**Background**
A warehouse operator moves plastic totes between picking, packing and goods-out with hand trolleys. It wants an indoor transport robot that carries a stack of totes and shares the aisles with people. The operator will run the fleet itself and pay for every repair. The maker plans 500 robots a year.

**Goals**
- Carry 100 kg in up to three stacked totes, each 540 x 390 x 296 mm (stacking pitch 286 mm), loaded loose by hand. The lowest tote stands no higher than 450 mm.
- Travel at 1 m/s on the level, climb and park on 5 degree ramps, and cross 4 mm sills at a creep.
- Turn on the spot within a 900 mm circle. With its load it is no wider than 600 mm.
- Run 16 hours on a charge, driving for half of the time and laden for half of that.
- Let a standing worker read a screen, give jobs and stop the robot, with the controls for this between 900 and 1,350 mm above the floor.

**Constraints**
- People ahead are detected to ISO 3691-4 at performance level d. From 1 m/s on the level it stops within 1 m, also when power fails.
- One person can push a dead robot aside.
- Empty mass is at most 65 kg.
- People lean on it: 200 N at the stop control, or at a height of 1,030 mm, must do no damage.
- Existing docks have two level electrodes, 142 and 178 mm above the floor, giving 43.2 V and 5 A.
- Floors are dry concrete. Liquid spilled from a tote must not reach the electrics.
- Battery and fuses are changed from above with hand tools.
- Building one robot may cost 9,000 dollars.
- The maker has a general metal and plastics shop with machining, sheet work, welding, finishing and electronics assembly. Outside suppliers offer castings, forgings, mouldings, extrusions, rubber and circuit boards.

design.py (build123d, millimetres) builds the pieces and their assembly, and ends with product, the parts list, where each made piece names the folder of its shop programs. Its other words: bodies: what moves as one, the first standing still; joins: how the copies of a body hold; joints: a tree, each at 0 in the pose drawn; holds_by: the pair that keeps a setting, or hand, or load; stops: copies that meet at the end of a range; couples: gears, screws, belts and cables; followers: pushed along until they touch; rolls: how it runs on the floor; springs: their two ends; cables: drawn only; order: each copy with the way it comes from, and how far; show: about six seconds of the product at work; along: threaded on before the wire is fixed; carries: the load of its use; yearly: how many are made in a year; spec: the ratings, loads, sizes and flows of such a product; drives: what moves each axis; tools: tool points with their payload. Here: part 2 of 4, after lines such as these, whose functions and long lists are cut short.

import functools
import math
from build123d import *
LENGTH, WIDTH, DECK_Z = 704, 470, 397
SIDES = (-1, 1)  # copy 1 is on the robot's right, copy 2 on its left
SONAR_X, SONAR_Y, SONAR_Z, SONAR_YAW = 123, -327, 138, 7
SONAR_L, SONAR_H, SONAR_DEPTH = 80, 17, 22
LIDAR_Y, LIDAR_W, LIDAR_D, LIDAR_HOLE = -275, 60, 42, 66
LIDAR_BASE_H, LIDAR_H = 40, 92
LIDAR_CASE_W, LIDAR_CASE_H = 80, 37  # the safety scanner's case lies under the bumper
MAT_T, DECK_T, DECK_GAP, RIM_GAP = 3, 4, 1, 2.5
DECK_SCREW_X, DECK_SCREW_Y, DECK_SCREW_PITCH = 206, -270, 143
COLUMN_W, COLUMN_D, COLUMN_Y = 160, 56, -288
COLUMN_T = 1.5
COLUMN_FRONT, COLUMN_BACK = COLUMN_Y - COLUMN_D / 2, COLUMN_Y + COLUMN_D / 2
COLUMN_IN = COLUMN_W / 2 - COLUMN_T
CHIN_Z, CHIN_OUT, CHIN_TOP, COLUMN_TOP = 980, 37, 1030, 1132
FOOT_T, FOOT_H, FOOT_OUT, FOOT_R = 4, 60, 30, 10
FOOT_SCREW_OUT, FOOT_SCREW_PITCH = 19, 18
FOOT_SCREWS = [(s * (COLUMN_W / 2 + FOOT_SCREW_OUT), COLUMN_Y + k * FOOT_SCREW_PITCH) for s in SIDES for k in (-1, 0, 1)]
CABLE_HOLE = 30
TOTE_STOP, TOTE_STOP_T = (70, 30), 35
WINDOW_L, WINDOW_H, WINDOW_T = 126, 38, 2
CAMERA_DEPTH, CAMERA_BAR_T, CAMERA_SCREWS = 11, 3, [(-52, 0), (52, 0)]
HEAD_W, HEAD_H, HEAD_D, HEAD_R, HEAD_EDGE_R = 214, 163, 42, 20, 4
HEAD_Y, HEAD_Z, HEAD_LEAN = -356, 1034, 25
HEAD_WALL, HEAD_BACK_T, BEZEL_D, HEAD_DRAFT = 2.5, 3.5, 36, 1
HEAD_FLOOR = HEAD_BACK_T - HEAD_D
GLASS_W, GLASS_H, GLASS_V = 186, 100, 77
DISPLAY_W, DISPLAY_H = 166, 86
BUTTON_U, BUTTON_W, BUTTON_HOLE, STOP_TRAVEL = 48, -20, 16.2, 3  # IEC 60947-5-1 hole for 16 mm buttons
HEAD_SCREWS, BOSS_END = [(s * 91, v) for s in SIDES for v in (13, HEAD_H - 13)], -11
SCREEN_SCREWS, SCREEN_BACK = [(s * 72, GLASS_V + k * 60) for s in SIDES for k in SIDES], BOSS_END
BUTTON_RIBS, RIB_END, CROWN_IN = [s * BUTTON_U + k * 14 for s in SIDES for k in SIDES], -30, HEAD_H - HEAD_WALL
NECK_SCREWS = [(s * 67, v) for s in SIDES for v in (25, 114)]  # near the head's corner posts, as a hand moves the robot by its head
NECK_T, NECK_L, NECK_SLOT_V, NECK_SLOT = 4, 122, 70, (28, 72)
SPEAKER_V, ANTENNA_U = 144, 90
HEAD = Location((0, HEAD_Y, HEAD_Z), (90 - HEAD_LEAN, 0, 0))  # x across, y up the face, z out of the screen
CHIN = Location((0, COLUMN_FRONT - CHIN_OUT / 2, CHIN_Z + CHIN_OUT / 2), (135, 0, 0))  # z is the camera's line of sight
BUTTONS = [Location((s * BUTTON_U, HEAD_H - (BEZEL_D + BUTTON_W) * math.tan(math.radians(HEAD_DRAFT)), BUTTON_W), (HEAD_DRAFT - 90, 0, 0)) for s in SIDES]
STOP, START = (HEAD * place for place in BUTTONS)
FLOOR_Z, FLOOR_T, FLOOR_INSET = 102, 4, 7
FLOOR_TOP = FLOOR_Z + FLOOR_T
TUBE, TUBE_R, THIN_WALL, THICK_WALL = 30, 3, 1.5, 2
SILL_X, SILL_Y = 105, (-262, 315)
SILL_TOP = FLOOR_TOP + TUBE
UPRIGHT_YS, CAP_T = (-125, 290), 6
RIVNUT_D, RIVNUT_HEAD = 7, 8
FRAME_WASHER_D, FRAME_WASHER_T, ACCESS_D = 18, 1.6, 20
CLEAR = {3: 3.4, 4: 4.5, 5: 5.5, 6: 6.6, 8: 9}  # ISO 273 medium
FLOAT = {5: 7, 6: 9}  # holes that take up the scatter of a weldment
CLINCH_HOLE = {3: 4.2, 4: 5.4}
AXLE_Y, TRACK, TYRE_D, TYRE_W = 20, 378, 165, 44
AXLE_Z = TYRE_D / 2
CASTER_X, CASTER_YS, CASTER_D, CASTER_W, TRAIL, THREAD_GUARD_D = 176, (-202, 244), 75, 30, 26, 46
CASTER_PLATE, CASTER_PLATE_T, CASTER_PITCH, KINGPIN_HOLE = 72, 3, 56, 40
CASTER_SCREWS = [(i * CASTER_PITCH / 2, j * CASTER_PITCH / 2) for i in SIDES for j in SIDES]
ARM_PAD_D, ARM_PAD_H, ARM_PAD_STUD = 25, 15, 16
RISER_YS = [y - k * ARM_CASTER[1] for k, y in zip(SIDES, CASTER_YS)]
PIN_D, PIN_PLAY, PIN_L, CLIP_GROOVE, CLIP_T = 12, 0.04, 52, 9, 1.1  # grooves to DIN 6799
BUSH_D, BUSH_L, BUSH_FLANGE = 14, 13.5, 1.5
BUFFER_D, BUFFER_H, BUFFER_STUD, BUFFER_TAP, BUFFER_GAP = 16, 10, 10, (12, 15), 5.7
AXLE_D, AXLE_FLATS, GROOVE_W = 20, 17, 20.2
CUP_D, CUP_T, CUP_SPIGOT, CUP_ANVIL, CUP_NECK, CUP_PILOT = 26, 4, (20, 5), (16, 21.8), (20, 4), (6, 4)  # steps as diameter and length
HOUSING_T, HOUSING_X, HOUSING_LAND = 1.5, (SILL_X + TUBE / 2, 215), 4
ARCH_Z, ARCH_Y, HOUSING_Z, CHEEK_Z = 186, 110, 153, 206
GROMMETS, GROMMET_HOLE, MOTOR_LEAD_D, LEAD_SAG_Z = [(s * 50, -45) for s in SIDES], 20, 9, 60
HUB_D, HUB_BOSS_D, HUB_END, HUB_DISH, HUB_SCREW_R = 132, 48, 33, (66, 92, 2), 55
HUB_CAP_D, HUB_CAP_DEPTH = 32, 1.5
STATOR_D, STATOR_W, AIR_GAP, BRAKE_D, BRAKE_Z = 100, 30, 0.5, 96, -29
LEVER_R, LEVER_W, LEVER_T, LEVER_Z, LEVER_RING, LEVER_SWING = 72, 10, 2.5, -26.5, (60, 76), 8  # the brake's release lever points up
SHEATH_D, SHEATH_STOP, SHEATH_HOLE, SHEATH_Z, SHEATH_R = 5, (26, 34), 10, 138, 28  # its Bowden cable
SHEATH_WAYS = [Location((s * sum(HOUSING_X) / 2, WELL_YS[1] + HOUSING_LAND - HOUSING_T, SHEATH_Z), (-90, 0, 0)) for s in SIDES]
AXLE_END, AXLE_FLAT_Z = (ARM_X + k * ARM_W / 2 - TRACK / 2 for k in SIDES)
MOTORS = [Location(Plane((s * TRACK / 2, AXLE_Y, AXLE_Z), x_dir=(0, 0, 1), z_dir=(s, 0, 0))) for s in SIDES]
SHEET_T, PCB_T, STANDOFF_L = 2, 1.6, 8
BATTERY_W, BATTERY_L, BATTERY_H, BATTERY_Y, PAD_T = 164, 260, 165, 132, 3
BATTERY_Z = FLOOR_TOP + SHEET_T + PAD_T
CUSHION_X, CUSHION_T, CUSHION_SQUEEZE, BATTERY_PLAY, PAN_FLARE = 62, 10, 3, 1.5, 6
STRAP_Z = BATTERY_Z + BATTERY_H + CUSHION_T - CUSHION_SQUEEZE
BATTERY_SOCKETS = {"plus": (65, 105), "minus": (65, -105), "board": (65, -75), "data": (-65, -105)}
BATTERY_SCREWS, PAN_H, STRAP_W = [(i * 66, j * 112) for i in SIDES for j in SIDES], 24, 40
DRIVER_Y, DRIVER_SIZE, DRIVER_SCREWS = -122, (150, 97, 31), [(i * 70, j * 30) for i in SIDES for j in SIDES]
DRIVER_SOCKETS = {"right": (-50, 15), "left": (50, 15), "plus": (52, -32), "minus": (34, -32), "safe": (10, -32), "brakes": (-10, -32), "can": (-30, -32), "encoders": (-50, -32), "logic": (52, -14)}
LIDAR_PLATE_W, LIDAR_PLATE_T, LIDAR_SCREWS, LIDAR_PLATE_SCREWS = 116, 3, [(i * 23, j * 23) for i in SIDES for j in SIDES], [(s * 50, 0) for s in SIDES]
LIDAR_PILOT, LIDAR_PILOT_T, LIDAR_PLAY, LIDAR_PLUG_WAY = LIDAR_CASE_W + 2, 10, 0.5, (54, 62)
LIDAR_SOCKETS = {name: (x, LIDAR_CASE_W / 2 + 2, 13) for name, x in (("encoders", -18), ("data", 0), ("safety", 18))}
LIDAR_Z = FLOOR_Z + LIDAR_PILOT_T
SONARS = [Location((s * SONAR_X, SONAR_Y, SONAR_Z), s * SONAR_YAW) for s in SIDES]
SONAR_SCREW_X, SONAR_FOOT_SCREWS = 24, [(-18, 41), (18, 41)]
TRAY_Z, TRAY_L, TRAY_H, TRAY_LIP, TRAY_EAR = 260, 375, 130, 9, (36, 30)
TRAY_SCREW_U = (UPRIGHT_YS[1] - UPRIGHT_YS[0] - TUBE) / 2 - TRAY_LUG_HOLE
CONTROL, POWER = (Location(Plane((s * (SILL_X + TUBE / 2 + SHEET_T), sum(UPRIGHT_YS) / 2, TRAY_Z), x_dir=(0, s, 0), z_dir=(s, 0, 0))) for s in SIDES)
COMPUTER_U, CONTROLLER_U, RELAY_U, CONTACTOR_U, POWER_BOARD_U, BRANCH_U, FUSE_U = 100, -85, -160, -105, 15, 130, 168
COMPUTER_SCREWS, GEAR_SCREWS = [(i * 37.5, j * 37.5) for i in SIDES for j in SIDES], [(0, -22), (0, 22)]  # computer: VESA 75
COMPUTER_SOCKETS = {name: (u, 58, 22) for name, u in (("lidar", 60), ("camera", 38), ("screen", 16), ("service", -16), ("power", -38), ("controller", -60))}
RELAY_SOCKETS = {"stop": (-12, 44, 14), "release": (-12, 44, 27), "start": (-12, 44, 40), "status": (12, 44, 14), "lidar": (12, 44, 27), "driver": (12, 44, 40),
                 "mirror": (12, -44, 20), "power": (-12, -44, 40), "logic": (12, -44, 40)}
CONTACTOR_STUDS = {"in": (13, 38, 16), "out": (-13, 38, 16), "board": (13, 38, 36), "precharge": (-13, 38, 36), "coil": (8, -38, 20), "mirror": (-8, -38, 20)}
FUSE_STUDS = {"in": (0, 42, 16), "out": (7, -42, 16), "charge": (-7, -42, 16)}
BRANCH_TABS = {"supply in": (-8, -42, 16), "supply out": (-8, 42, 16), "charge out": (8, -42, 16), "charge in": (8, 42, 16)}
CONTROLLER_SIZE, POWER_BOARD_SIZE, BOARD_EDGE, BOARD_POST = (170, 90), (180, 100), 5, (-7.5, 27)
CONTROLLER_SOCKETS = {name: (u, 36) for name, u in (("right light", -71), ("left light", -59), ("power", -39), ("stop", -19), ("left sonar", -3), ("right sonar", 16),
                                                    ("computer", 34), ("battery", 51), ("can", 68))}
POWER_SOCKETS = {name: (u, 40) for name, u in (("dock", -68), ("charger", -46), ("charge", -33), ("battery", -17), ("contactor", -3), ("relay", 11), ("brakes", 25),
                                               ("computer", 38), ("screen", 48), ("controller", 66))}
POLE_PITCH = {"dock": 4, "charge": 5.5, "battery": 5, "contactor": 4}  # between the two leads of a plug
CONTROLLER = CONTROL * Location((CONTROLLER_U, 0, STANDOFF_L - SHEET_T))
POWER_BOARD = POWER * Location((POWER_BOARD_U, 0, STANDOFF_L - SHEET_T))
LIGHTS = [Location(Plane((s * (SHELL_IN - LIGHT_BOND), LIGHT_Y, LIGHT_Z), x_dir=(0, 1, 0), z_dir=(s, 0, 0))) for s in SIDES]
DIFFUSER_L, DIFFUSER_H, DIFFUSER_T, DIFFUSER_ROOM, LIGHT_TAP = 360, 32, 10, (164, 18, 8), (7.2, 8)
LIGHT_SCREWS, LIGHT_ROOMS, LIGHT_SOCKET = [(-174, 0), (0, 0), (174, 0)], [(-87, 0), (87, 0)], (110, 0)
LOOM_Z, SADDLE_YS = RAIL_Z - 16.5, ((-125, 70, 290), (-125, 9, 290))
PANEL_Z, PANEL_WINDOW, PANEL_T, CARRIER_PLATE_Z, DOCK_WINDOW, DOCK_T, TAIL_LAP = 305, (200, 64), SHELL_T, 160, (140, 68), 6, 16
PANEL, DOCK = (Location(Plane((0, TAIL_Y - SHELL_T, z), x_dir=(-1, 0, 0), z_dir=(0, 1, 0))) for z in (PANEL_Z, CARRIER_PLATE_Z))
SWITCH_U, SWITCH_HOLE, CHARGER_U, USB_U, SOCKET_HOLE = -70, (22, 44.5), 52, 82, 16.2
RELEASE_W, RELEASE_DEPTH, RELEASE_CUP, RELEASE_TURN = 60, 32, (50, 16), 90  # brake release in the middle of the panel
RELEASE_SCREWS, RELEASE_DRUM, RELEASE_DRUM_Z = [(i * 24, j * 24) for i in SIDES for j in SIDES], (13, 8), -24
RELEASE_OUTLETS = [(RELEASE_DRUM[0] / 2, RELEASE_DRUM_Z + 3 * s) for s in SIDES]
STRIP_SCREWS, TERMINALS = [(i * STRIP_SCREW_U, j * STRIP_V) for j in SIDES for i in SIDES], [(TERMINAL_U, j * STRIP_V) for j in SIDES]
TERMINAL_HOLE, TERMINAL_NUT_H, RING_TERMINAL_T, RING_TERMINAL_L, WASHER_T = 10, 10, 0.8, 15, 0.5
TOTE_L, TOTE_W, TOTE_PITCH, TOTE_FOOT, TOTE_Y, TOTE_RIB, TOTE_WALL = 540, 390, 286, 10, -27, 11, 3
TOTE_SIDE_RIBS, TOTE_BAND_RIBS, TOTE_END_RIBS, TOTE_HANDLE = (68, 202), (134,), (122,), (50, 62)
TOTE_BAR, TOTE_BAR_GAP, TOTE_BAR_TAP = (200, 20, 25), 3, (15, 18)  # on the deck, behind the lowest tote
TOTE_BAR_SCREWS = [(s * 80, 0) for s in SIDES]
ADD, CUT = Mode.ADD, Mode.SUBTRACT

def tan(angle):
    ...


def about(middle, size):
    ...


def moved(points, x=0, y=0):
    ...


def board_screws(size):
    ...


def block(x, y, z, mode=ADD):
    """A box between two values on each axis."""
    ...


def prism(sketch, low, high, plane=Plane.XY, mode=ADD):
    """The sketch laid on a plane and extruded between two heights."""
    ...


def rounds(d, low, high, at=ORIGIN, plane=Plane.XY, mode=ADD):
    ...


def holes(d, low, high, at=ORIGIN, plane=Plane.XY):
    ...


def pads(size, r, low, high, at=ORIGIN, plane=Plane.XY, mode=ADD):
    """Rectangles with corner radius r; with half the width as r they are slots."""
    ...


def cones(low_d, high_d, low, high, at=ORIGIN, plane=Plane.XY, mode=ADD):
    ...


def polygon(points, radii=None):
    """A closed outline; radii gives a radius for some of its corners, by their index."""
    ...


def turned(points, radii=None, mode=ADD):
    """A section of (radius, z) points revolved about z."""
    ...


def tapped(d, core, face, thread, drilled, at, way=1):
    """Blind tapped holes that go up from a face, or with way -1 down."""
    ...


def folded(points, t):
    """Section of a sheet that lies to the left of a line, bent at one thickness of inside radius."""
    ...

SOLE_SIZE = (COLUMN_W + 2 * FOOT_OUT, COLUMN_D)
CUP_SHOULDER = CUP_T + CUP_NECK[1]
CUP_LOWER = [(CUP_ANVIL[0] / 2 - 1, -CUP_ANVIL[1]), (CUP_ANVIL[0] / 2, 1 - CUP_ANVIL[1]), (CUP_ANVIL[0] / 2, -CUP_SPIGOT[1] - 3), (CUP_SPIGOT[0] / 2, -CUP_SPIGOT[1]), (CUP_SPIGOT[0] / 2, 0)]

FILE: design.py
CUP_UPPER = [(CUP_PILOT[0] / 2 - 1, CUP_SHOULDER + CUP_PILOT[1]), (CUP_PILOT[0] / 2, CUP_SHOULDER + CUP_PILOT[1] - 1), (CUP_PILOT[0] / 2, CUP_SHOULDER),
             (CUP_NECK[0] / 2, CUP_SHOULDER), (CUP_NECK[0] / 2, CUP_T), (CUP_D / 2, CUP_T)]


def make_spring_cup():  # it centres the spring under the tower, and its end meets the buffer
    with BuildPart() as cup:
        turned([(0, CUP_LOWER[0][1]), *CUP_LOWER, (CUP_D / 2, 0), *CUP_UPPER[::-1], (0, CUP_UPPER[0][1])])
    return cup.part


def make_pivot_bush():  # after pressing, both bores of an arm are sized last, in line, with a mandrel to H7
    with BuildPart() as bush:
        rounds(BUSH_D + 0.04, -BUSH_L, 0)
        chamfer(bush.edges().sort_by(Axis.Z)[0], 0.4)
        rounds(20, 0, BUSH_FLANGE)
        holes(PIN_D, -BUSH_L, BUSH_FLANGE)
    return bush.part


def make_buffer():
    with BuildPart() as buffer:
        rounds(BUFFER_D, 0, BUFFER_H)
        fillet(buffer.edges().sort_by(Axis.Z)[-1], 1.5)
        rounds(5, -BUFFER_STUD, 0)
    return buffer.part


def make_arm_pad():  # crowned, so that the balance arm rolls on it
    with BuildPart() as pad:
        rounds(ARM_PAD_D, 0, ARM_PAD_H)
        fillet(pad.edges().sort_by(Axis.Z)[-1], 8)
        rounds(6, -ARM_PAD_STUD, 0)
    return pad.part


# ================================================================ hub motor
def brake_arm(angle, root, tip, faces, mode=ADD):
    """A flat arm between two radii, at an angle from upright."""
    pads((tip - root, LEVER_W), 0, *faces, [((root + tip) / 2, 0)], Plane.XY.rotated((0, 0, angle)), mode)


def make_motor_stator():  # axle with the wound core, and the brake's housing with a cable stop on each side, for either hand
    face, room = -TYRE_W / 2 - 0.1, about(LEVER_Z, LEVER_T + 0.1)
    with BuildPart() as stator:
        rounds(AXLE_D, AXLE_END, TYRE_W / 2)
        chamfer(stator.edges().sort_by(Axis.Z)[0], 0.8)
        for s in SIDES:
            block((s * AXLE_FLATS / 2, s * AXLE_D), about(0, AXLE_D), (AXLE_END, AXLE_FLAT_Z), CUT)
        rounds(STATOR_D, *about(0, STATOR_W))
        turned([(0, BRAKE_Z), (BRAKE_D / 2, BRAKE_Z), (BRAKE_D / 2, face), (0, face)], {1: 1})
        holes(LEVER_RING[1] + 1, *room)
        rounds(LEVER_RING[0] - 0.1, *room)
        for s in SIDES:
            stop, ends = Vector(LEVER_R, s * sum(SHEATH_STOP) / 2), sorted(s * y for y in SHEATH_STOP)
            brake_arm(s * LEVER_SWING, sum(LEVER_RING) / 4, BRAKE_D / 2, room, CUT)
            brake_arm(s * stop.get_angle(Vector(1, 0)), BRAKE_D / 2 - 5, stop.length - 2.5, about(LEVER_Z, LEVER_T))
            pads((7, 10), 1, *ends, [(LEVER_Z, LEVER_R)], Plane.ZX)
            holes(2, *about(stop.Y, 2 * LEVER_W), [(LEVER_Z, LEVER_R)], Plane.ZX)
        brake_arm(0, sum(LEVER_RING) / 4, BRAKE_D / 2 + 1, room, CUT)
        holes(MOTOR_LEAD_D + 0.5, AXLE_END, AXLE_END + 10)
    return stator.part


def make_brake_lever():  # its ring lifts the brake's armature on ramps
    faces = about(LEVER_Z, LEVER_T)
    with BuildPart() as lever:
        rounds(LEVER_RING[1], *faces)
        brake_arm(0, 0, LEVER_R, faces)
        rounds(LEVER_W, *faces, [(LEVER_R, 0)])
        holes(LEVER_RING[0], *faces)
    return lever.part


def make_motor_rotor():
    face, (inner, outer, depth) = TYRE_W / 2, HUB_DISH
    screws = [(p.position.X, p.position.Y) for p in PolarLocations(HUB_SCREW_R, 6, 30)]
    with BuildPart() as rotor:
        turned([(0, -face), (HUB_D / 2, -face), (HUB_D / 2, face), (outer / 2 + depth, face), (outer / 2, face - depth), (inner / 2, face - depth), (inner / 2 - depth, face),
                (HUB_BOSS_D / 2 + 3, face), (HUB_BOSS_D / 2, HUB_END), (0, HUB_END)], {8: 3})
        holes(8, face - 3, face, screws)
        rounds(6.5, face - 3, face - 0.5, screws)  # heads of the cover's screws
        holes(HUB_CAP_D, HUB_END - HUB_CAP_DEPTH, HUB_END)  # sunk bearing cap and its screw
        rounds(10, HUB_END - HUB_CAP_DEPTH, HUB_END)
        holes(AXLE_D + 0.1, -face, face + 0.1)
        holes(STATOR_D + 2 * AIR_GAP, *about(0, STATOR_W + 2 * AIR_GAP))
    return rotor.part


def make_tyre():
    r, w = TYRE_D / 2, TYRE_W / 2
    with BuildPart() as tyre:
        turned([(HUB_D / 2, -w), (r, -w), (r, w), (HUB_D / 2, w)], {1: 8, 2: 8})
        for z in (-12, -4, 4, 12):
            turned([(r - 2, z - 1), (r + 1, z - 1), (r + 1, z + 1), (r - 2, z + 1)], mode=CUT)
        with Locations((0, 0, -w), (0, 0, w)):
            with PolarLocations(r, 24, 7.5):
                Box(12, 2.5, 14, mode=CUT)
    return tyre.part


# ================================================================ casters, z from the floor on the swivel axis; the wheel about its own axis
def make_caster_plate():
    under = FLOOR_TOP - CASTER_PLATE_T
    with BuildPart() as plate:
        pads((CASTER_PLATE, CASTER_PLATE), 6, under, FLOOR_TOP)
        holes(CLEAR[6], under, FLOOR_TOP, CASTER_SCREWS)
        turned([(0, under), (25, under), (25, 97), (6, 97), (6, 91.8), (15, 91.8), (15, 88), (0, 88)])  # upper race, kingpin, lower race
    return plate.part


def make_caster_fork():
    axle, inside = [(TRAIL, CASTER_D / 2)], CASTER_W / 2 + 2
    with BuildPart() as fork:
        turned([(6.05, 96.9), (28, 96.9), (28, 84), (25, 84), (25, 91.9), (6.05, 91.9)], {1: 4})
        for s in SIDES:
            prism(polygon([(-19, 93), (-19, 82), (TRAIL - 4, 29), (TRAIL + 11, 29), (19, 84), (19, 93)], {2: 8, 3: 8}), *sorted((s * inside, s * (inside + 2.5))), Plane.YZ)
            rounds(13, *sorted((s * (inside + 2.5), s * (inside + 5.5))), axle, Plane.YZ)
            rounds(THREAD_GUARD_D, *sorted((s * (inside - 1.5), s * inside)), axle, Plane.YZ)
        rounds(8, -inside, inside, axle, Plane.YZ)
    return fork.part


def make_caster_wheel():
    r, w = CASTER_D / 2 - 6, CASTER_W / 2
    half = [(4.04, w + 0.3), (10, w + 0.3), (10, 4), (r - 5, 4), (r - 4, w), (r, w)]
    with BuildPart() as wheel:
        turned(half + [(x, -z) for x, z in half[::-1]])
    return wheel.part


def make_caster_tread():
    r, w = CASTER_D / 2, CASTER_W / 2
    with BuildPart() as tread:
        turned([(r - 6, -w), (r, -w), (r, w), (r - 6, w)], {1: 5, 2: 5})
    return tread.part


# ================================================================ column and head
CHIN_LINE = [(COLUMN_FRONT - CHIN_OUT, CHIN_TOP), (COLUMN_FRONT - CHIN_OUT, CHIN_Z + CHIN_OUT), (COLUMN_FRONT, CHIN_Z), (COLUMN_FRONT, DECK_Z)]


def make_column_back():
    x, nose = COLUMN_W / 2, COLUMN_FRONT - CHIN_OUT
    with BuildPart() as back:
        prism(folded([(x, nose), (x, COLUMN_BACK), (-x, COLUMN_BACK), (-x, nose)], COLUMN_T), DECK_Z, COLUMN_TOP)
        prism(polygon([(nose, COLUMN_TOP), *CHIN_LINE[1:], (0, DECK_Z), (0, COLUMN_TOP)], {1: 2 * COLUMN_T, 2: COLUMN_T}), -COLUMN_W, COLUMN_W, Plane.YZ, Mode.INTERSECT)
        pads((HEAD_W, 2 * HEAD_H), 0, -HEAD_D, HEAD_H, [(0, HEAD_H - 0.4)], Plane(HEAD), CUT)  # seat of the head
    return back.part


def make_column_front():
    with BuildPart() as front:
        prism(folded(CHIN_LINE, COLUMN_T), -COLUMN_IN, COLUMN_IN, Plane.YZ)
        pads((WINDOW_L, WINDOW_H), 2, -3, 1, plane=Plane(CHIN), mode=CUT)
    return front.part


def make_column_sole():  # it lies in the mat
    with BuildPart() as sole:
        pads(SOLE_SIZE, FOOT_R, 0, MAT_T)
        holes(CLEAR[5], 0, MAT_T, moved(FOOT_SCREWS, y=-COLUMN_Y))
        holes(CABLE_HOLE + 8, 0, MAT_T)
    return sole.part


FOOT_HOLES = [(FOOT_SCREW_OUT, k * FOOT_SCREW_PITCH) for k in (-1, 0, 1)]


def make_column_foot():
    with BuildPart() as foot:
        prism(folded([(0, FOOT_H), (0, 0), (FOOT_OUT, 0)], FOOT_T), -COLUMN_D / 2, COLUMN_D / 2, Plane.XZ)
        fillet(foot.edges().filter_by(Axis.Z).group_by(Axis.X)[-1], FOOT_R)
        holes(CLEAR[5], 0, FOOT_T, FOOT_HOLES)
    return foot.part


def make_tote_stop():  # it keeps the stack clear of the head; stuck to the mat, it bears on the column and lifts off with the deck
    with BuildPart() as stop:
        pads(TOTE_STOP, 4, 0, TOTE_STOP_T)
        fillet(stop.edges().group_by(Axis.Z)[-1], 2)
    return stop.part


def make_tote_bar():  # it keeps the stack against its stop on ramps; clamped on the mat, which seals its screw holes
    with BuildPart() as bar:
        pads(TOTE_BAR[:2], 4, 0, TOTE_BAR[2])
        fillet(bar.edges().group_by(Axis.Z)[-1], 2)
        tapped(5, 4.2, 0, *TOTE_BAR_TAP, TOTE_BAR_SCREWS)
    return bar.part


def make_neck_plate():
    with BuildPart() as plate:
        block((-COLUMN_IN, COLUMN_IN), (0, NECK_L), (-NECK_T, 0))
        holes(4, -NECK_T, 0, NECK_SCREWS)
        pads(NECK_SLOT, 8, -NECK_T, 0, [(0, NECK_SLOT_V)], mode=CUT)
    return plate.part


def make_camera_bracket():
    with BuildPart() as bracket:
        pads((2 * COLUMN_IN, 16), 0, -CAMERA_BAR_T, 0)
        holes(3, -CAMERA_BAR_T, 0, CAMERA_SCREWS)
    return bracket.part


def make_camera_window():
    with BuildPart() as window:
        pads((WINDOW_L - 0.8, WINDOW_H - 0.8), 2, -WINDOW_T, 0)
        holes(CLEAR[3], -WINDOW_T, 0, CAMERA_SCREWS)
    return window.part


def make_camera():
    with BuildPart() as camera:
        pads((116, 20), 4, -CAMERA_DEPTH, 0)
        holes(9, -1.5, 0, [(-38, 0), (-12, 0), (12, 0), (38, 0)])
        holes(CLEAR[3], -CAMERA_DEPTH, 0, CAMERA_SCREWS)
        block((-5, 5), (-13, -10), (-CAMERA_DEPTH, -4))
    return camera.part


def head_body(inset, far):
    """One half of the head, drafted from the parting line to its face at far."""
    way = math.copysign(1, far + BEZEL_D)
    with BuildPart() as body:
        with BuildSketch(Plane.XY.offset(-BEZEL_D)):
            with Locations((0, HEAD_H / 2)):
                RectangleRounded(HEAD_W - 2 * inset, HEAD_H - 2 * inset, HEAD_R - inset)
        extrude(amount=far + BEZEL_D - way * inset)
        draft(body.faces().filter_by(Plane.XY, reverse=True), Plane.XY.offset(-BEZEL_D), way * HEAD_DRAFT)
        fillet(body.edges().group_by(Axis.Z)[-1 if way > 0 else 0], HEAD_EDGE_R - inset)
    return body.part


def button_ribs(root, tip, mode=ADD):
    """A drafted rib on each side of each button, between two sections of (depth, thickness, lower edge, upper edge)."""
    for u in BUTTON_RIBS:
        loft([Plane.XY.offset(w) * polygon([(u - t / 2, low), (u + t / 2, low), (u + t / 2, high), (u - t / 2, high)]) for w, t, low, high in (root, tip)], ruled=True, mode=mode)


def boss_roots(part, w):
    return [edge for edge in part.edges().filter_by(GeomType.CIRCLE).filter_by_position(Axis.Z, w - 0.1, w + 0.1) if edge.is_closed]


def bezel_room():
    with BuildPart() as room:
        add(head_body(HEAD_WALL, 0))
        cones(6, 6.4, BOSS_END, -1, HEAD_SCREWS + SCREEN_SCREWS, mode=CUT)
        fillet(boss_roots(room, -HEAD_WALL), 0.7)
        cones(2.4, 2.2, BOSS_END - 1, 0.6 - HEAD_WALL, HEAD_SCREWS + SCREEN_SCREWS)
        button_ribs((-2, 1.5, CROWN_IN - 15, CROWN_IN), (RIB_END, 1, CROWN_IN - 7, CROWN_IN), CUT)  # they bear a blow on the stop button
    return room.part


def screen_window():
    with BuildPart() as window:
        pads((GLASS_W + 0.6, GLASS_H + 0.6), 5, -HEAD_WALL, 1, [(0, GLASS_V)])
    return window.part


def make_head_bezel():
    with BuildPart() as bezel:
        add(head_body(0, 0))
        add(bezel_room(), mode=CUT)
        add(screen_window(), mode=CUT)
        for place in BUTTONS:
            holes(BUTTON_HOLE, -5, 2, plane=Plane(place))
    return bezel.part


def screw_wells():
    with BuildPart() as wells:
        cones(7.4, 6.5, -HEAD_D - 1, BOSS_END - 2, HEAD_SCREWS)
    return wells.part


def make_head_back():
    with BuildPart() as back:
        add(head_body(0, -HEAD_D))
        add(head_body(HEAD_WALL, HEAD_FLOOR - HEAD_WALL), mode=CUT)
        cones(10.4, 9.4, HEAD_FLOOR - 1, BOSS_END + 2, HEAD_SCREWS)  # hollow posts whose sockets centre the bezel's bosses
        fillet(boss_roots(back, HEAD_FLOOR), 0.7)
        button_ribs((HEAD_FLOOR - 0.5, 1.5, CROWN_IN - 10, CROWN_IN + 0.5), (-BEZEL_D, 1.4, CROWN_IN - 8, CROWN_IN + 0.5))
        button_ribs((-BEZEL_D, 1.4, CROWN_IN - 8, CROWN_IN - 0.2), (RIB_END - 1, 1.2, CROWN_IN - 5.5, CROWN_IN - 0.3))  # ledges under the bezel's crown
        cones(6.2, 6.8, BOSS_END, BOSS_END + 2, HEAD_SCREWS, mode=CUT)
        cones(3.2, 3.3, BOSS_END - 2, BOSS_END, HEAD_SCREWS, mode=CUT)
        add(screw_wells(), mode=CUT)
        holes(CLEAR[4], -HEAD_D, HEAD_FLOOR, NECK_SCREWS)
        pads(NECK_SLOT, 8, -HEAD_D, HEAD_FLOOR, [(0, NECK_SLOT_V)], mode=CUT)
        pads((16, 2), 1, -HEAD_D, HEAD_FLOOR, [(0, SPEAKER_V + 5 * k) for k in (-1, 0, 1)], mode=CUT)  # speaker slots
    return back.part


def make_touchscreen():
    with BuildPart() as screen:
        pads((GLASS_W, GLASS_H), 5, -HEAD_WALL - 0.2, 0, [(0, GLASS_V)])
        pads((GLASS_W + 6, GLASS_H + 6), 3, SCREEN_BACK - 1, -HEAD_WALL - 0.2, [(0, GLASS_V)])
        pads((10, 18), 3, SCREEN_BACK - 1, SCREEN_BACK, SCREEN_SCREWS)
        holes(3.2, SCREEN_BACK - 1, SCREEN_BACK, SCREEN_SCREWS)
        pads((DISPLAY_W, DISPLAY_H), 0, -2, 0, [(0, GLASS_V)], mode=CUT)
    return screen.part


def make_display():
    with BuildPart() as display:
        pads((DISPLAY_W, DISPLAY_H), 0, -2, 0, [(0, GLASS_V)])
    return display.part


def make_screen_board():
    top = SCREEN_BACK - 1
    with BuildPart() as board:
        pads((120, 90), 3, top - PCB_T, top, [(0, GLASS_V)])
        pads((26, 26), 1, top - 6, top, [(-30, 60), (30, 60)])
        block((-14, 14), (112, 120), (-27, top))
    return board.part


def make_speaker():
    with BuildPart() as speaker:
        turned([(14, 0), (14, 3), (8, 5), (8, 8), (0, 8), (0, 2), (12, 1), (12, 0)])
    return speaker.part


def make_antenna():
    with BuildPart() as antenna:
        pads((12, 46), 1, 0, 1)
    return antenna.part


def make_stop_switch():
    with BuildPart() as switch:
        turned([(0, -30), (8, -30), (8, 0), (10.5, 0), (10.5, 4), (4.1, 4), (4.1, 1), (6, 1), (6, -1 - STOP_TRAVEL), (0, -1 - STOP_TRAVEL)])
    return switch.part

def make_stop_button():
    with BuildPart() as button:
        turned([(0, -1), (5.9, -1), (5.9, 1), (4, 1), (4, 7.5), (12, 7.5), (12, 15), (0, 17)], {6: 4})
    return button.part


def make_start_button():
    with BuildPart() as button:
        turned([(0, -30), (8, -30), (8, 0), (9.5, 0), (8.5, 2), (6, 2), (6, 1.5), (0, 1.5)])
    return button.part


# ================================================================ battery, trays and sensors
def make_battery_tray():  # its walls flare to lead the pack in
    x, y, flare = BATTERY_W / 2 + SHEET_T + BATTERY_PLAY, BATTERY_L / 2 + SHEET_T + BATTERY_PLAY, PAN_H * tan(PAN_FLARE)
    with BuildPart() as tray:
        for across, along, plane in ((x, y, Plane.XZ), (y, x, Plane.YZ)):
            prism(folded([(-across - flare, PAN_H), (-across, 0), (across, 0), (across + flare, PAN_H)], SHEET_T), 7 - along, along - 7, plane)
        holes(CLEAR[4], 0, SHEET_T, BATTERY_SCREWS)
    return tray.part


def make_battery_pad():
    with BuildPart() as pad:
        pads((BATTERY_W - 6, BATTERY_L - 6), 5, 0, PAD_T)
        holes(10, 0, PAD_T, BATTERY_SCREWS)
    return pad.part


def make_battery_strap():
    x, end, top = BATTERY_W / 2 + 4, SILL_X + 11, STRAP_Z - SILL_TOP
    with BuildPart() as strap:
        prism(folded([(-end, 0), (-x, 0), (-x, top), (x, top), (x, 0), (end, 0)], SHEET_T), -STRAP_W / 2, STRAP_W / 2, Plane.XZ)
        holes(6, 0, SHEET_T, [(s * SILL_X, 0) for s in SIDES])
    return strap.part


def make_strap_cushion():  # drawn free; the strap squeezes it by 30%
    with BuildPart() as cushion:
        pads((30, STRAP_W), 0, -CUSHION_T, 0)
    return cushion.part


def make_pan_cushion():  # it centres the pack and takes up the scatter of its case
    with BuildPart() as cushion:
        block((-PAD_T, 0), about(0, 100), about(0, 10))
    return cushion.part


def make_battery():
    with BuildPart() as battery:
        pads((BATTERY_W, BATTERY_L), 8, 0, BATTERY_H)
        fillet(battery.edges().group_by(Axis.Z)[-1], 3)
        pads((14, 18), 2, BATTERY_H, BATTERY_H + 10, list(BATTERY_SOCKETS.values()))
        for y in about(0, BATTERY_L / 2):  # carrying handles
            prism(folded([(50, BATTERY_H), (50, BATTERY_H + 28), (-50, BATTERY_H + 28), (-50, BATTERY_H)], 5), *about(y, 18), Plane.XZ)
    return battery.part


def tray_blank():
    """A side tray that hangs by two ears and lifts out between the crossmembers; its lips point outward, clear of the battery strap and its screws."""
    u, v, (ear, reach) = TRAY_L / 2, TRAY_H / 2, TRAY_EAR
    prism(folded([(-v, TRAY_LIP), (-v, -SHEET_T), (v, -SHEET_T), (v, TRAY_LIP)], SHEET_T), *about(0, TRAY_L - 2 * ear - 10), Plane.YZ)
    pads((TRAY_L, TRAY_H - 14), 4, -SHEET_T, 0)
    for s in SIDES:
        prism(folded([(v, -reach), (v, 0), (0, 0)], SHEET_T), *sorted((s * u, s * (u - ear))), Plane.YZ)
    holes(FLOAT[5], v - SHEET_T, v, [(-SHEET_T - TUBE / 2, s * TRAY_SCREW_U) for s in SIDES], Plane.ZX)


CONTROL_STANDOFFS, POWER_STANDOFFS = moved(board_screws(CONTROLLER_SIZE), CONTROLLER_U), moved(board_screws(POWER_BOARD_SIZE), POWER_BOARD_U)
CONTROL_UNIT_SCREWS = moved(COMPUTER_SCREWS, COMPUTER_U)
POWER_UNIT_SCREWS = [at for u in (RELAY_U, CONTACTOR_U, BRANCH_U, FUSE_U) for at in moved(GEAR_SCREWS, u)]


def make_control_tray():
    with BuildPart() as tray:
        tray_blank()
        holes(CLINCH_HOLE[3], -SHEET_T, 0, CONTROL_STANDOFFS)
        holes(CLEAR[4], -SHEET_T, 0, CONTROL_UNIT_SCREWS)
    return tray.part


def make_power_tray():
    with BuildPart() as tray:
        tray_blank()
        holes(CLINCH_HOLE[3], -SHEET_T, 0, POWER_STANDOFFS)
        holes(CLEAR[4], -SHEET_T, 0, POWER_UNIT_SCREWS)
    return tray.part


def make_controller_board():
    with BuildPart() as board:
        pads(CONTROLLER_SIZE, 3, 0, PCB_T)
        holes(3.2, 0, PCB_T, board_screws(CONTROLLER_SIZE))
    return board.part


def make_power_board():
    with BuildPart() as board:
        pads(POWER_BOARD_SIZE, 3, 0, PCB_T)
        holes(3.2, 0, PCB_T, board_screws(POWER_BOARD_SIZE))
    return board.part


def edge_sockets(sockets, width):
    """Keyed sockets that stand out of a unit's upper and lower sides."""
    for u, v, w in sockets.values():
        block(about(u, width), (v / 2, v), about(w, 10))


def make_computer():
    with BuildPart() as computer:
        pads((150, 110), 5, 0, 45)
        pads((6, 110), 0, 36, 45, [(10 * k, 0) for k in range(-6, 7)], mode=CUT)
        edge_sockets(COMPUTER_SOCKETS, 15)
        holes(4, 0, 8, COMPUTER_SCREWS)
    return computer.part


def make_safety_relay():
    with BuildPart() as relay:
        pads((45, 80), 2, 0, 50)
        edge_sockets(RELAY_SOCKETS, 18)
        holes(4, 0, 8, GEAR_SCREWS)
    return relay.part


def make_contactor():
    with BuildPart() as contactor:
        pads((48, 60), 3, 0, 12)
        pads((48, 46), 12, -30, 30, [(0, 23)], Plane.XZ)
        edge_sockets(CONTACTOR_STUDS, 10)
        holes(4, 0, 8, GEAR_SCREWS)
    return contactor.part


def make_fuse_holder():
    with BuildPart() as holder:
        pads((28, 70), 4, 0, 24)
        pads((14, 40), 2, 24, 30)
        edge_sockets(FUSE_STUDS, 10)
        holes(4, 0, 8, GEAR_SCREWS)
    return holder.part


def make_branch_fuse_block():
    with BuildPart() as fuses:
        pads((30, 70), 4, 0, 24)
        pads((6, 20), 1, 24, 32, [(u, 0) for u, v, _ in BRANCH_TABS.values() if v > 0])
        edge_sockets(BRANCH_TABS, 8)
        holes(4, 0, 8, GEAR_SCREWS)
    return fuses.part


def make_servo_driver():
    w, l, h = DRIVER_SIZE
    with BuildPart() as driver:
        pads((w, l), 3, 0, 3)
        pads((w - 22, l), 3, 3, h)
        pads((15, 10), 1, h, h + 4, list(DRIVER_SOCKETS.values()))
        pads((3, 40), 0, h - 3, h, [(8 * k, 0) for k in range(-5, 6)], mode=CUT)
        holes(CLEAR[4], 0, 3, DRIVER_SCREWS)
    return driver.part


def make_lidar_plate():  # it shuts the opening that the lidar and its plugs come up through
    length = LIDAR_PILOT / 2 + LIDAR_PLUG_WAY[1] + 8
    with BuildPart() as plate:
        pads((LIDAR_PLATE_W, length), 6, -LIDAR_PLATE_T, 0, [(0, (LIDAR_PLUG_WAY[1] - LIDAR_PILOT / 2) / 2)])
        holes(CLEAR[3], -LIDAR_PLATE_T, 0, LIDAR_SCREWS)
        holes(CLEAR[4], -LIDAR_PLATE_T, 0, LIDAR_PLATE_SCREWS)
    return plate.part


def make_lidar_pilot():  # it centres and clocks the lidar in the floor's square opening
    with BuildPart() as pilot:
        pads((LIDAR_PILOT, LIDAR_PILOT), 4, 0, LIDAR_PILOT_T)
        holes(CLEAR[3], 0, LIDAR_PILOT_T, LIDAR_SCREWS)
    return pilot.part


def make_lidar():
    with BuildPart() as lidar:
        pads((LIDAR_CASE_W, LIDAR_CASE_W), 4, 0, LIDAR_CASE_H)
        pads((LIDAR_W, LIDAR_W), 4, 0, LIDAR_BASE_H)
        turned([(0, LIDAR_BASE_H), (LIDAR_D / 2 + 2, LIDAR_BASE_H), (LIDAR_D / 2 + 2, LIDAR_BASE_H + 6), (LIDAR_D / 2, LIDAR_BASE_H + 8), (LIDAR_D / 2, LIDAR_H), (0, LIDAR_H)], {4: 3})
        holes(7, LIDAR_BASE_H - 2.5, LIDAR_BASE_H, LIDAR_SCREWS)
        rounds(5, LIDAR_BASE_H - 2.5, LIDAR_BASE_H - 0.5, LIDAR_SCREWS)  # heads of the hood's screws
        holes(3, 0, 8, LIDAR_SCREWS)
        edge_sockets(LIDAR_SOCKETS, 12)
    return lidar.part


def make_sonar():
    with BuildPart() as sonar:
        pads((SONAR_L, SONAR_H), SONAR_H / 2, -SONAR_DEPTH, 0, plane=Plane.XZ)
        holes(12, -1, 0, [(-20, 0), (20, 0)], Plane.XZ)
        holes(4, -1, 0, plane=Plane.XZ)
        holes(3, -SONAR_DEPTH, 8 - SONAR_DEPTH, [(s * SONAR_SCREW_X, 0) for s in SIDES], Plane.XZ)
        rounds(8, -SONAR_DEPTH - 5, -SONAR_DEPTH, plane=Plane.XZ)  # socket
    return sonar.part


def make_sonar_bracket():
    low = FLOOR_TOP - SONAR_Z
    with BuildPart() as bracket:
        prism(folded([(SONAR_DEPTH, 9), (SONAR_DEPTH, low), (SONAR_DEPTH + 28, low)], SHEET_T), -32, 32, Plane.YZ)
        holes(CLEAR[3], -30, 0, [(s * SONAR_SCREW_X, 0) for s in SIDES], Plane.XZ)
        holes(10, -30, 0, plane=Plane.XZ)
        holes(CLEAR[4], low, low + SHEET_T, SONAR_FOOT_SCREWS)
    return bracket.part


def make_main_switch():
    with BuildPart() as switch:
        pads([v - 0.2 for v in SWITCH_HOLE], 1, -41, 0)
        pads([v + 4 for v in SWITCH_HOLE], 2, 0, 1.5)
        prism(polygon([(-16, 1.5), (16, 1.5), (16, 4), (0, 2.2), (-16, 2.2)]), -8, 8, Plane.YZ)
        prism(polygon([(-10, -8), (10, -8), (11.5, -PANEL_T), (-11.5, -PANEL_T)]), -4, 4, Plane.XZ)  # barbs
    return switch.part


def make_panel_socket():
    with BuildPart() as socket:
        turned([(0, -20), (8, -20), (8, 0), (10, 0), (10, 2), (6, 2), (6, -8), (0, -8)])
        block((-1, 1), (4.5, 7), (-8, 1))  # key
    return socket.part


def make_release_case():  # a cup for the knob, with the cable drum, detent and switch behind it
    room = about(RELEASE_DRUM_Z, RELEASE_DRUM[1] + 0.2)
    with BuildPart() as case:
        pads((RELEASE_W, RELEASE_W), 5, -RELEASE_DEPTH, -PANEL_T)
        holes(RELEASE_CUP[0], -RELEASE_CUP[1], 0)
        holes(8.1, RELEASE_DRUM_Z, 0)
        holes(RELEASE_DRUM[0] + 1, *room)
        block((0, 15), (0, 15), room, CUT)
        for angle in (0, RELEASE_TURN):
            pads((15, 4), 0, *room, [(7.5, 0)], Plane.XY.rotated((0, 0, angle)), CUT)
        holes(2, 0, RELEASE_W, RELEASE_OUTLETS, Plane.XZ)
        holes(3, -PANEL_T - 8, 0, RELEASE_SCREWS)
    return case.part


def make_release_knob():  # a quarter turn winds in 10 mm of both cables
    drum = about(RELEASE_DRUM_Z, RELEASE_DRUM[1])
    with BuildPart() as knob:
        pads((RELEASE_CUP[0] - 4, 9), 4.5, 0.5 - RELEASE_CUP[1], 0)
        rounds(8, RELEASE_DRUM_Z, -1)
        rounds(RELEASE_DRUM[0], *drum)
        block((0, 14), about(0, 4), drum)  # stop lug
    return knob.part


def grommet(bore, hole, wall):
    r = hole / 2
    with BuildPart() as ring:
        turned([(bore / 2, 0), (bore / 2 + 1.5, -3), (r - 0.5, -3), (r + 1, 0), (r, 0), (r, wall), (r + 2, wall), (r + 2, wall + 2), (bore / 2, wall + 2)])
    return ring.part


def make_grommet():
    return grommet(MOTOR_LEAD_D, GROMMET_HOLE, FLOOR_T)


def make_sheath_grommet():
    return grommet(SHEATH_D, SHEATH_HOLE, HOUSING_T)


def make_cable_bush():
    r, low = CABLE_HOLE / 2, -THICK_WALL
    with BuildPart() as bush:
        turned([(r - 1.5, 2), (r + 2, 2), (r + 2, 0), (r - 0.1, 0), (r - 0.1, low - 0.2), (r + 0.4, low - 0.2), (r - 0.6, -9), (r - 1.5, -9)])
    return bush.part


def make_wire_saddle():
    with BuildPart() as saddle:
        pads((24, 20), 2, 0, 2)
        pads((24, 33), 3, -3, 3, [(0, 16.5)], Plane.XZ)
        pads((20, 29), 1, -3, 3, [(0, 16.5)], Plane.XZ, CUT)
    return saddle.part


# ================================================================ totes
def tote(band, corner_ribs):
    top, t = TOTE_FOOT + TOTE_PITCH, TOTE_WALL
    x, y = TOTE_L / 2, TOTE_W / 2
    wall = (TOTE_L - 2 * TOTE_RIB, TOTE_W - 2 * TOTE_RIB)
    with BuildPart() as box:
        pads(wall, 5, TOTE_FOOT, top)
        pads([v - 2 * t - 4 for v in wall], 8, 0, TOTE_FOOT)
        for z in (TOTE_FOOT, top - band, top - t):
            pads((TOTE_L, TOTE_W), 24, z, z + t)
        for s in SIDES:
            for k in range(1, corner_ribs + 1):
                z = top - band + k * (band - t) / (corner_ribs + 1)
                prism(polygon([(s * TOTE_SIDE_RIBS[1], -y), (s * x, -y), (s * x, y), (s * TOTE_SIDE_RIBS[1], y)], {1: 24, 2: 24}), z, z + t)
                block((s * (x - TOTE_RIB), s * x), (-TOTE_END_RIBS[0], TOTE_END_RIBS[0]), (z, z + t), CUT)
        for s in SIDES:
            for u in TOTE_SIDE_RIBS:
                block(about(s * u, t), (-y, y), (TOTE_FOOT, top))
            for u in TOTE_BAND_RIBS:
                block(about(s * u, t), (-y, y), (top - band, top))
            for v in TOTE_END_RIBS:
                block((-x, x), about(s * v, t), (TOTE_FOOT, top))
        high, low = TOTE_HANDLE
        for s in SIDES:
            block((s * (x - TOTE_RIB), s * x), (-high, high), (top - band - 1, top - t), CUT)
            block((s * (x - TOTE_RIB), s * x), (-low, low), (TOTE_FOOT, TOTE_FOOT + t), CUT)
        for s in SIDES:  # grips with their two splayed ribs
            prism(polygon([(s * high, top), (s * high, top - 58), (s * low, TOTE_FOOT), (s * (low + t), TOTE_FOOT), (s * (high + t), top - 58), (s * (high + t), top)]), -x, x, Plane.YZ)
            block((s * (x - t), s * x), (-high, high), (top - 40, top - 26))
        block((-x, x), about(0, t), (top - 29, top))
        for z in (top - 58, top - 29):
            block((-x, x), (-high, high), (z, z + t))
        pads([v - 2 * t for v in wall], 2, TOTE_FOOT + t, top, mode=CUT)
        pads([v - 4 * t - 4 for v in wall], 5, t, top, mode=CUT)
    return box.part


def make_tote():
    return tote(45, 0)


def make_ribbed_tote():
    return tote(36, 2)


# ================================================================ standard parts
def hexagon(flats, low, high, mode=ADD):
    with BuildSketch() as sketch:
        RegularPolygon(flats / 2, 6, major_radius=False)
    prism(sketch.sketch, low, high, mode=mode)


def shank(d, length):
    return [(0, -length), (0.4 * d, -length), (d / 2, 0.1 * d - length)]


@functools.cache
def make_cap_screw(d, length):  # ISO 4762
    head, key = {3: (5.5, 2.5), 4: (7, 3), 6: (10, 5), 8: (13, 6)}[d]
    with BuildPart() as screw:
        turned([*shank(d, length), (d / 2, 0), (head / 2, 0), (head / 2, 0.9 * d), (0.45 * head, d), (0, d)])
        hexagon(key, 0.45 * d, d, CUT)
    return screw.part


@functools.cache
def make_button_screw(d, length):  # ISO 7380
    head, key = {3: (5.7, 2), 4: (7.6, 2.5), 5: (9.5, 3), 6: (10.5, 4)}[d]
    with BuildPart() as screw:
        turned([*shank(d, length), (d / 2, 0), (head / 2, 0), (head / 2, 0.55 * d), (0, 0.55 * d)], {5: 0.46 * d})
        hexagon(key, 0.2 * d, d, CUT)
    return screw.part


@functools.cache
def make_countersunk_screw(d, length):  # ISO 10642
    with BuildPart() as screw:
        turned([*shank(d, length), (d / 2, -0.62 * d), (1.12 * d, 0), (0, 0)])
        hexagon(2, -1.3, 0, CUT)
    return screw.part


@functools.cache
def make_tapping_screw(d, length):
    with BuildPart() as screw:
        turned([(0, -length), (0.1 * d, -length), (d / 2, 0.8 * d - length), (d / 2, 0), (0.95 * d, 0), (0.95 * d, 0.83 * d), (0, 0.83 * d)], {5: 0.35 * d})
        for size in ((d, 0.25 * d), (0.25 * d, d)):
            pads(size, 0, 0.4 * d, d, mode=CUT)
    return screw.part


def make_frame_screw():  # ISO 4762 with a captive ISO 7093 washer
    with BuildPart() as screw:
        add(make_cap_screw(6, 12))
        rounds(FRAME_WASHER_D, -FRAME_WASHER_T, 0)
    return screw.part


@functools.cache
def make_nut(d, collar=0):  # ISO 4032; with a collar ISO 10511
    flats, height = {3: (5.5, 2.4), 16: (19, 3)}[d]
    with BuildPart() as nut:
        hexagon(flats, 0, height)
        if collar:
            cones(0.94 * flats, 0.8 * flats, height, height + collar)
        holes(d, 0, height + collar)
    return nut.part


def make_terminal_nut():
    with BuildPart() as nut:
        hexagon(5.5, 0, TERMINAL_NUT_H)
        holes(3, 0, TERMINAL_NUT_H)
    return nut.part


def make_washer():  # ISO 7089 M3, and DIN 137 M3 pressed flat
    with BuildPart() as washer:
        rounds(7, 0, WASHER_T)
        holes(3.2, 0, WASHER_T)
    return washer.part


def make_ring_terminal():  # DIN 46237
    with BuildPart() as terminal:
        rounds(6, 0, RING_TERMINAL_T)
        block((-8, 0), (-1.5, 1.5), (0, RING_TERMINAL_T))
        rounds(4.4, -RING_TERMINAL_L, -7, [(0, 2)], Plane.YZ)
        holes(3.2, 0, RING_TERMINAL_T)
    return terminal.part


@functools.cache
def make_clinch_nut(d):
    body, height = {3: (6.3, 1.5), 4: (7.9, 2)}[d]
    with BuildPart() as nut:
        rounds(body, 0, height)
        rounds(CLINCH_HOLE[d], -0.9, 0)
        holes(d, -1, height)
    return nut.part


def make_standoff():
    with BuildPart() as standoff:
        rounds(CLINCH_HOLE[3], 0, STANDOFF_L)
        holes(3, 0, STANDOFF_L)
    return standoff.part


def make_rivet_nut():
    with BuildPart() as nut:
        turned([(2.5, 0), (RIVNUT_HEAD / 2, 0), (RIVNUT_D / 2, (RIVNUT_D - RIVNUT_HEAD) / 2), (RIVNUT_D / 2, -10), (2.5, -10)])
    return nut.part


def make_pin_clip():  # DIN 6799
    with BuildPart() as clip:
        rounds(18.5, 0, CLIP_T)
        holes(CLIP_GROOVE, 0, CLIP_T)
        block((0, 10), about(0, 7.6), (0, CLIP_T), CUT)
    return clip.part


# ================================================================ harness
def spot(place, *point):
    return tuple((place * Location(point)).position)


def way(start, moves, end):
    """Corners of a run along the axes: each move names an axis and where it goes on it, or alone goes to the end's value; the rest is straight."""
    corners = [tuple(start)]
    for move in moves:
        k = "xyz".index(move[0])
        corners.append(tuple((move[1] if len(move) > 1 else end[k]) if i == k else v for i, v in enumerate(corners[-1])))
    return corners + [tuple(end)] * (math.dist(corners[-1], end) > 0.1)


def level(point, z):
    return (*point[:2], z)


def lead(d, colour, corners, bodies=(), r=0, end="frame"):
    """A cable through corners that are rounded to r, or to a little over three diameters; bodies and end: what carries its first points and its last, if not the frame."""
    points = [Vector(*p) for p in corners]
    ways = [(b - a).normalized() for a, b in zip(points, points[1:])]
    through = [(points[0], ways[0])]
    for p, a, b in zip(points[1:], ways, ways[1:]):
        back = (r or 3.2 * d) * tan(a.get_angle(b) / 2)
        through += [(p - a * back, a), (p + b * back, b)]
    through.append((points[-1], ways[-1]))
    through = [t for t, after in zip(through, through[1:]) if (after[0] - t[0]).length > 0.5] + through[-1:]
    bodies = [*bodies, *["frame"] * (len(through) - len(bodies) - 1), end]
    return {"d": d, "finish": f"{colour} rubber", "through": [[body, list(p), list(w)] for body, (p, w) in zip(bodies, through)]}


PLUG_H = 8  # mouths of the board sockets
# The loom runs in saddles under both top rails and crosses ahead of the front uprights, so that the battery and the trays lift out past it.
LANES = (-7.5, -2.5, 2.5, 7.5)  # across and up in the loom
LOOM_Y, UNDER_TRAY, OVER_TRAY, TAIL_LANE = UPRIGHT_YS[0] - 31.5, (202, 206), (322, 326), 314
COLUMN_LANES = {"screen data": (-7, 0), "screen power": (7, 0), "camera": (0, -7), "stop": (-3, 6), "start": (3, 6)}

def harness():
    battery = {k: (x, BATTERY_Y + y, BATTERY_Z + BATTERY_H + 10) for k, (x, y) in BATTERY_SOCKETS.items()}
    driver = {k: (x, DRIVER_Y + y, FLOOR_TOP + DRIVER_SIZE[2] + 4) for k, (x, y) in DRIVER_SOCKETS.items()}
    lidar = {k: (x, LIDAR_Y + y, LIDAR_Z + z) for k, (x, y, z) in LIDAR_SOCKETS.items()}
    computer, relay, contactor, branch, fuse = ({k: spot(tray * Location((u, 0, 0)), *p) for k, p in sockets.items()} for tray, u, sockets in (
        (CONTROL, COMPUTER_U, COMPUTER_SOCKETS), (POWER, RELAY_U, RELAY_SOCKETS), (POWER, CONTACTOR_U, CONTACTOR_STUDS), (POWER, BRANCH_U, BRANCH_TABS), (POWER, FUSE_U, FUSE_STUDS)))
    control = {k: spot(CONTROLLER, *p, PLUG_H) for k, p in CONTROLLER_SOCKETS.items()}
    power = {k: spot(POWER_BOARD, *p, PLUG_H) for k, p in POWER_SOCKETS.items()}
    pole = {(k, s): spot(POWER_BOARD, u + s * POLE_PITCH[k] / 2, v, PLUG_H) for k, (u, v) in POWER_SOCKETS.items() if k in POLE_PITCH for s in SIDES}
    switch = [spot(PANEL, SWITCH_U, s * (SWITCH_HOLE[1] / 2 - 0.1), -22) for s in SIDES]
    strips = [spot(DOCK, u - RING_TERMINAL_L, v, -TERMINAL_NUT_H - 2) for u, v in TERMINALS]
    lights = [spot(place, *LIGHT_SOCKET, -DIFFUSER_T - PCB_T - 2) for place in LIGHTS]
    column = {k: (x, COLUMN_Y + y) for k, (x, y) in COLUMN_LANES.items()}
    right, left = ([("x", s * (DECK_SCREW_X + v)) for v in LANES] for s in SIDES)
    front, high = [("y", LOOM_Y - v) for v in LANES], [("z", LOOM_Z + v) for v in LANES]
    under, over = ([("z", z) for z in heights] for heights in (UNDER_TRAY, OVER_TRAY))

    def run(d, colour, start, moves, end, *further):
        return lead(d, colour, way(start, moves, end) + list(further))

    def up_column(name, w):
        """Where a lane of the column reaches that depth in the head."""
        x, y = column[name]
        lean = math.radians(HEAD_LEAN)
        return x, y, HEAD_Z + (w + (y - HEAD_Y) * math.cos(lean)) / math.sin(lean)

    cables = [
        # drive rail
        run(5, "red", battery["plus"], [high[0]], level(fuse["in"], high[0][1]), fuse["in"]),
        run(5, "red", fuse["out"], [("z", 196), "y", ("z", 250), "x", "z"], switch[0]),
        run(5, "red", switch[1], [high[3], left[3], "y", "x", "z"], contactor["in"]),
        run(5, "red", contactor["out"], [high[0], left[1], front[1], "x", "z"], driver["plus"]),
        run(5, "black", battery["minus"], [("z", 310), ("y", -20), ("z", 230)], level(driver["minus"], 230), driver["minus"]),
        # supply of the power board, and charging
        run(3, "red", contactor["board"], [over[0], ("x", 180), under[0], "y", "x", "z"], branch["supply in"]),
        run(3, "red", branch["supply out"], [over[0], ("x", 160), "y", "z", "x"], pole["battery", -1]),
        *[run(3, "black", battery["board"], [high[k]], (150, pole[name, 1][1], high[k][1]), (150, *pole[name, 1][1:]), pole[name, 1]) for k, name in enumerate(("battery", "charge"))],
        run(3, "red", branch["charge in"], [over[1], ("x", 164), "y", "z", "x"], pole["charge", -1]),
        run(3, "red", fuse["charge"], [under[1], "y", "z"], branch["charge out"]),
        run(3, "red", strips[1], [left[2], high[0], "y", "z", "x"], pole["dock", -1]),
        run(3, "black", strips[0], [left[3], high[0], "y", "z", "x"], pole["dock", 1]),
        run(4, "black", spot(PANEL, CHARGER_U, 0, -20), [("y", TAIL_LANE), high[1], left[3], "y", "z", "x"], power["charger"]),
        # stop circuit
        run(3, "black", power["relay"], [("x", 184), under[1], "y", "x", "z"], relay["power"]),
        run(3, "yellow", pole["contactor", -1], [("x", 164), under[1], "y", "x", "z"], contactor["coil"]),
        run(2, "red", pole["contactor", 1], ["x", over[1], "y", "z"], contactor["precharge"]),
        run(3, "yellow", relay["mirror"], [under[0], "y", "z"], contactor["mirror"]),
        run(4, "yellow", relay["driver"], [high[1], left[1], front[1], "x", "z"], driver["safe"]),
        run(3, "black", relay["logic"], [under[0], left[0], high[0], front[0], "x", ("z", 300)], level(driver["logic"], 230), driver["logic"]),
        run(3, "yellow", relay["status"], [high[2], left[1], front[1], right[1], "y", "z", "x"], control["stop"]),
        run(3, "yellow", spot(PANEL, 0, RELEASE_W / 2, -28), [high[2], left[2], "y", "x", "z"], relay["release"]),
        # brakes
        run(4, "red", power["brakes"], [left[0], high[1], front[0], "x", ("z", 300)], level(driver["brakes"], 230), driver["brakes"]),
        # computer and controller
        run(4, "black", power["computer"], [left[2], high[2], front[2], right[2], "y", "x", "z"], computer["power"]),
        run(4, "black", power["controller"], [left[2], high[3], front[2], right[2], "y", "z", "x"], control["power"]),
        run(4, "grey", control["computer"], [("x", -172), high[0], "y", "x", "z"], computer["controller"]),
        run(4, "grey", spot(PANEL, USB_U, 0, -20), [("y", TAIL_LANE), high[3], right[3], "y", "x", "z"], computer["service"]),
        run(3, "green", control["can"], [right[1], high[0], front[1], "x", "z"], driver["can"]),
        run(3, "green", battery["data"], [high[1], ("x", -160), "y", "z", "x"], control["battery"]),
        run(4, "white", control["right light"], [right[0], "z"], lights[0]),
        run(4, "white", control["left light"], [right[1], high[3], front[1], left[1], "y", "z", "x"], lights[1]),
        # each of the lidar's leads has a loop that lets it down through the floor to be unplugged
        run(4, "blue", lidar["data"], [("y", -184), ("z", 225), ("x", 80), ("z", 260), ("x", -15), front[0], high[1], right[0], "y", "x", "z"], computer["lidar"]),
        run(4, "yellow", lidar["safety"], [("y", -192), ("z", 225), ("x", -60), ("z", 275), ("x", 68), front[0], high[3], left[0], "y", "x", "z"], relay["lidar"]),
        run(5, "grey", lidar["encoders"], [("y", -184), ("z", 245)], level(driver["encoders"], 245), driver["encoders"]),
        # head
        run(4, "black", power["screen"], [left[3], high[2], front[3], "x", "y"], up_column("screen power", -22.8)),
        run(4, "blue", computer["screen"], [high[1], right[3], front[3], "x", "y"], up_column("screen data", -22.8)),
        run(3, "grey", computer["camera"], [high[2], right[3], front[3], "x", "y"], level(column["camera"], CHIN_Z - 15), spot(CHIN, 0, -13, -WINDOW_T - 7.5)),
    ]
    for k, (name, place) in enumerate((("stop", STOP), ("start", START))):
        cables.append(run(3, "yellow", relay[name], [high[k], left[2], front[2], "x", "y"], up_column(name, -35), spot(place, 0, 0, -42), spot(place, 0, 0, -30)))
    for s, hand, sonar, motor, (x, y), lane in zip(SIDES, ("right", "left"), SONARS, MOTORS, GROMMETS, (2, 0)):
        start = (s * (SILL_X - TUBE / 2 - 7), SILL_Y[0] - 12, 124)
        cables.append(lead(3, "grey", [spot(sonar, 0, SONAR_DEPTH + 5, 0), spot(sonar, 0, SONAR_DEPTH + 15, 0)]
                           + way(start, [front[lane], high[0], right[lane], "y", "z", "x"], control[f"{hand} sonar"])))
        cables.append(lead(MOTOR_LEAD_D, "black", [spot(motor, 0, 0, AXLE_END + 10), spot(motor, 0, 0, AXLE_END - 5), (x, AXLE_Y, AXLE_Z)]
                           + way((x, y, LEAD_SAG_Z), [("z", 175), "y", "z"], driver[hand]), [f"{hand} arm"] * 2))
        cables.append(lead(1.2, "black", [spot(HEAD, s * 55, GLASS_V, SCREEN_BACK - 1 - PCB_T), spot(HEAD, s * 55, GLASS_V, -25), spot(HEAD, s * ANTENNA_U, GLASS_V, -25), spot(HEAD, s * ANTENNA_U, GLASS_V, HEAD_FLOOR + 1)]))
    for s, hand, motor, hole, (u, w) in zip(SIDES, ("right", "left"), MOTORS, SHEATH_WAYS, RELEASE_OUTLETS):  # brake release: each Bowden cable's sheath, and the wire that runs in it
        x, y, z = stop = spot(motor, LEVER_R, -s * SHEATH_STOP[1], LEVER_Z)
        outlet, lane = spot(PANEL, u, -RELEASE_W / 2, w), hole.position.X
        sheath = [stop, (x, y + 12, z), (x, ARCH_Y, SHEATH_Z), (lane, RISER_YS[1], SHEATH_Z), (lane, outlet[1], SHEATH_Z), level(outlet, 240), outlet]
        wire = [spot(motor, LEVER_R, -s * LEVER_W / 2, LEVER_Z), *sheath, spot(PANEL, u, 0, w)]
        cables.append(lead(SHEATH_D, "grey", sheath, [f"{hand} arm"] * 2, SHEATH_R))
        cables.append({**lead(1.5, "grey", wire, [f"{hand} brake lever"] + [f"{hand} arm"] * 2, SHEATH_R, "release knob"), "finish": "stainless steel"})
    cables.append(lead(2, "red", [spot(HEAD, 0, 120, -18), spot(HEAD, 0, SPEAKER_V, -18), spot(HEAD, 0, SPEAKER_V, HEAD_FLOOR + 8)]))
    return cables


# ================================================================ assembly
def each(points, z, place=Location(), down=False):
    """A place for each point at one height; down turns the piece over."""
    return [place * Location((x, y, z), (180 * down, 0, 0)) for x, y in points]


def named(name, *numbers):
    """Copies 1 to n, or from one number to another."""
    first, last = (1, *numbers)[-2:]
    return [f"{name}-{k}" for k in range(first, last + 1)]
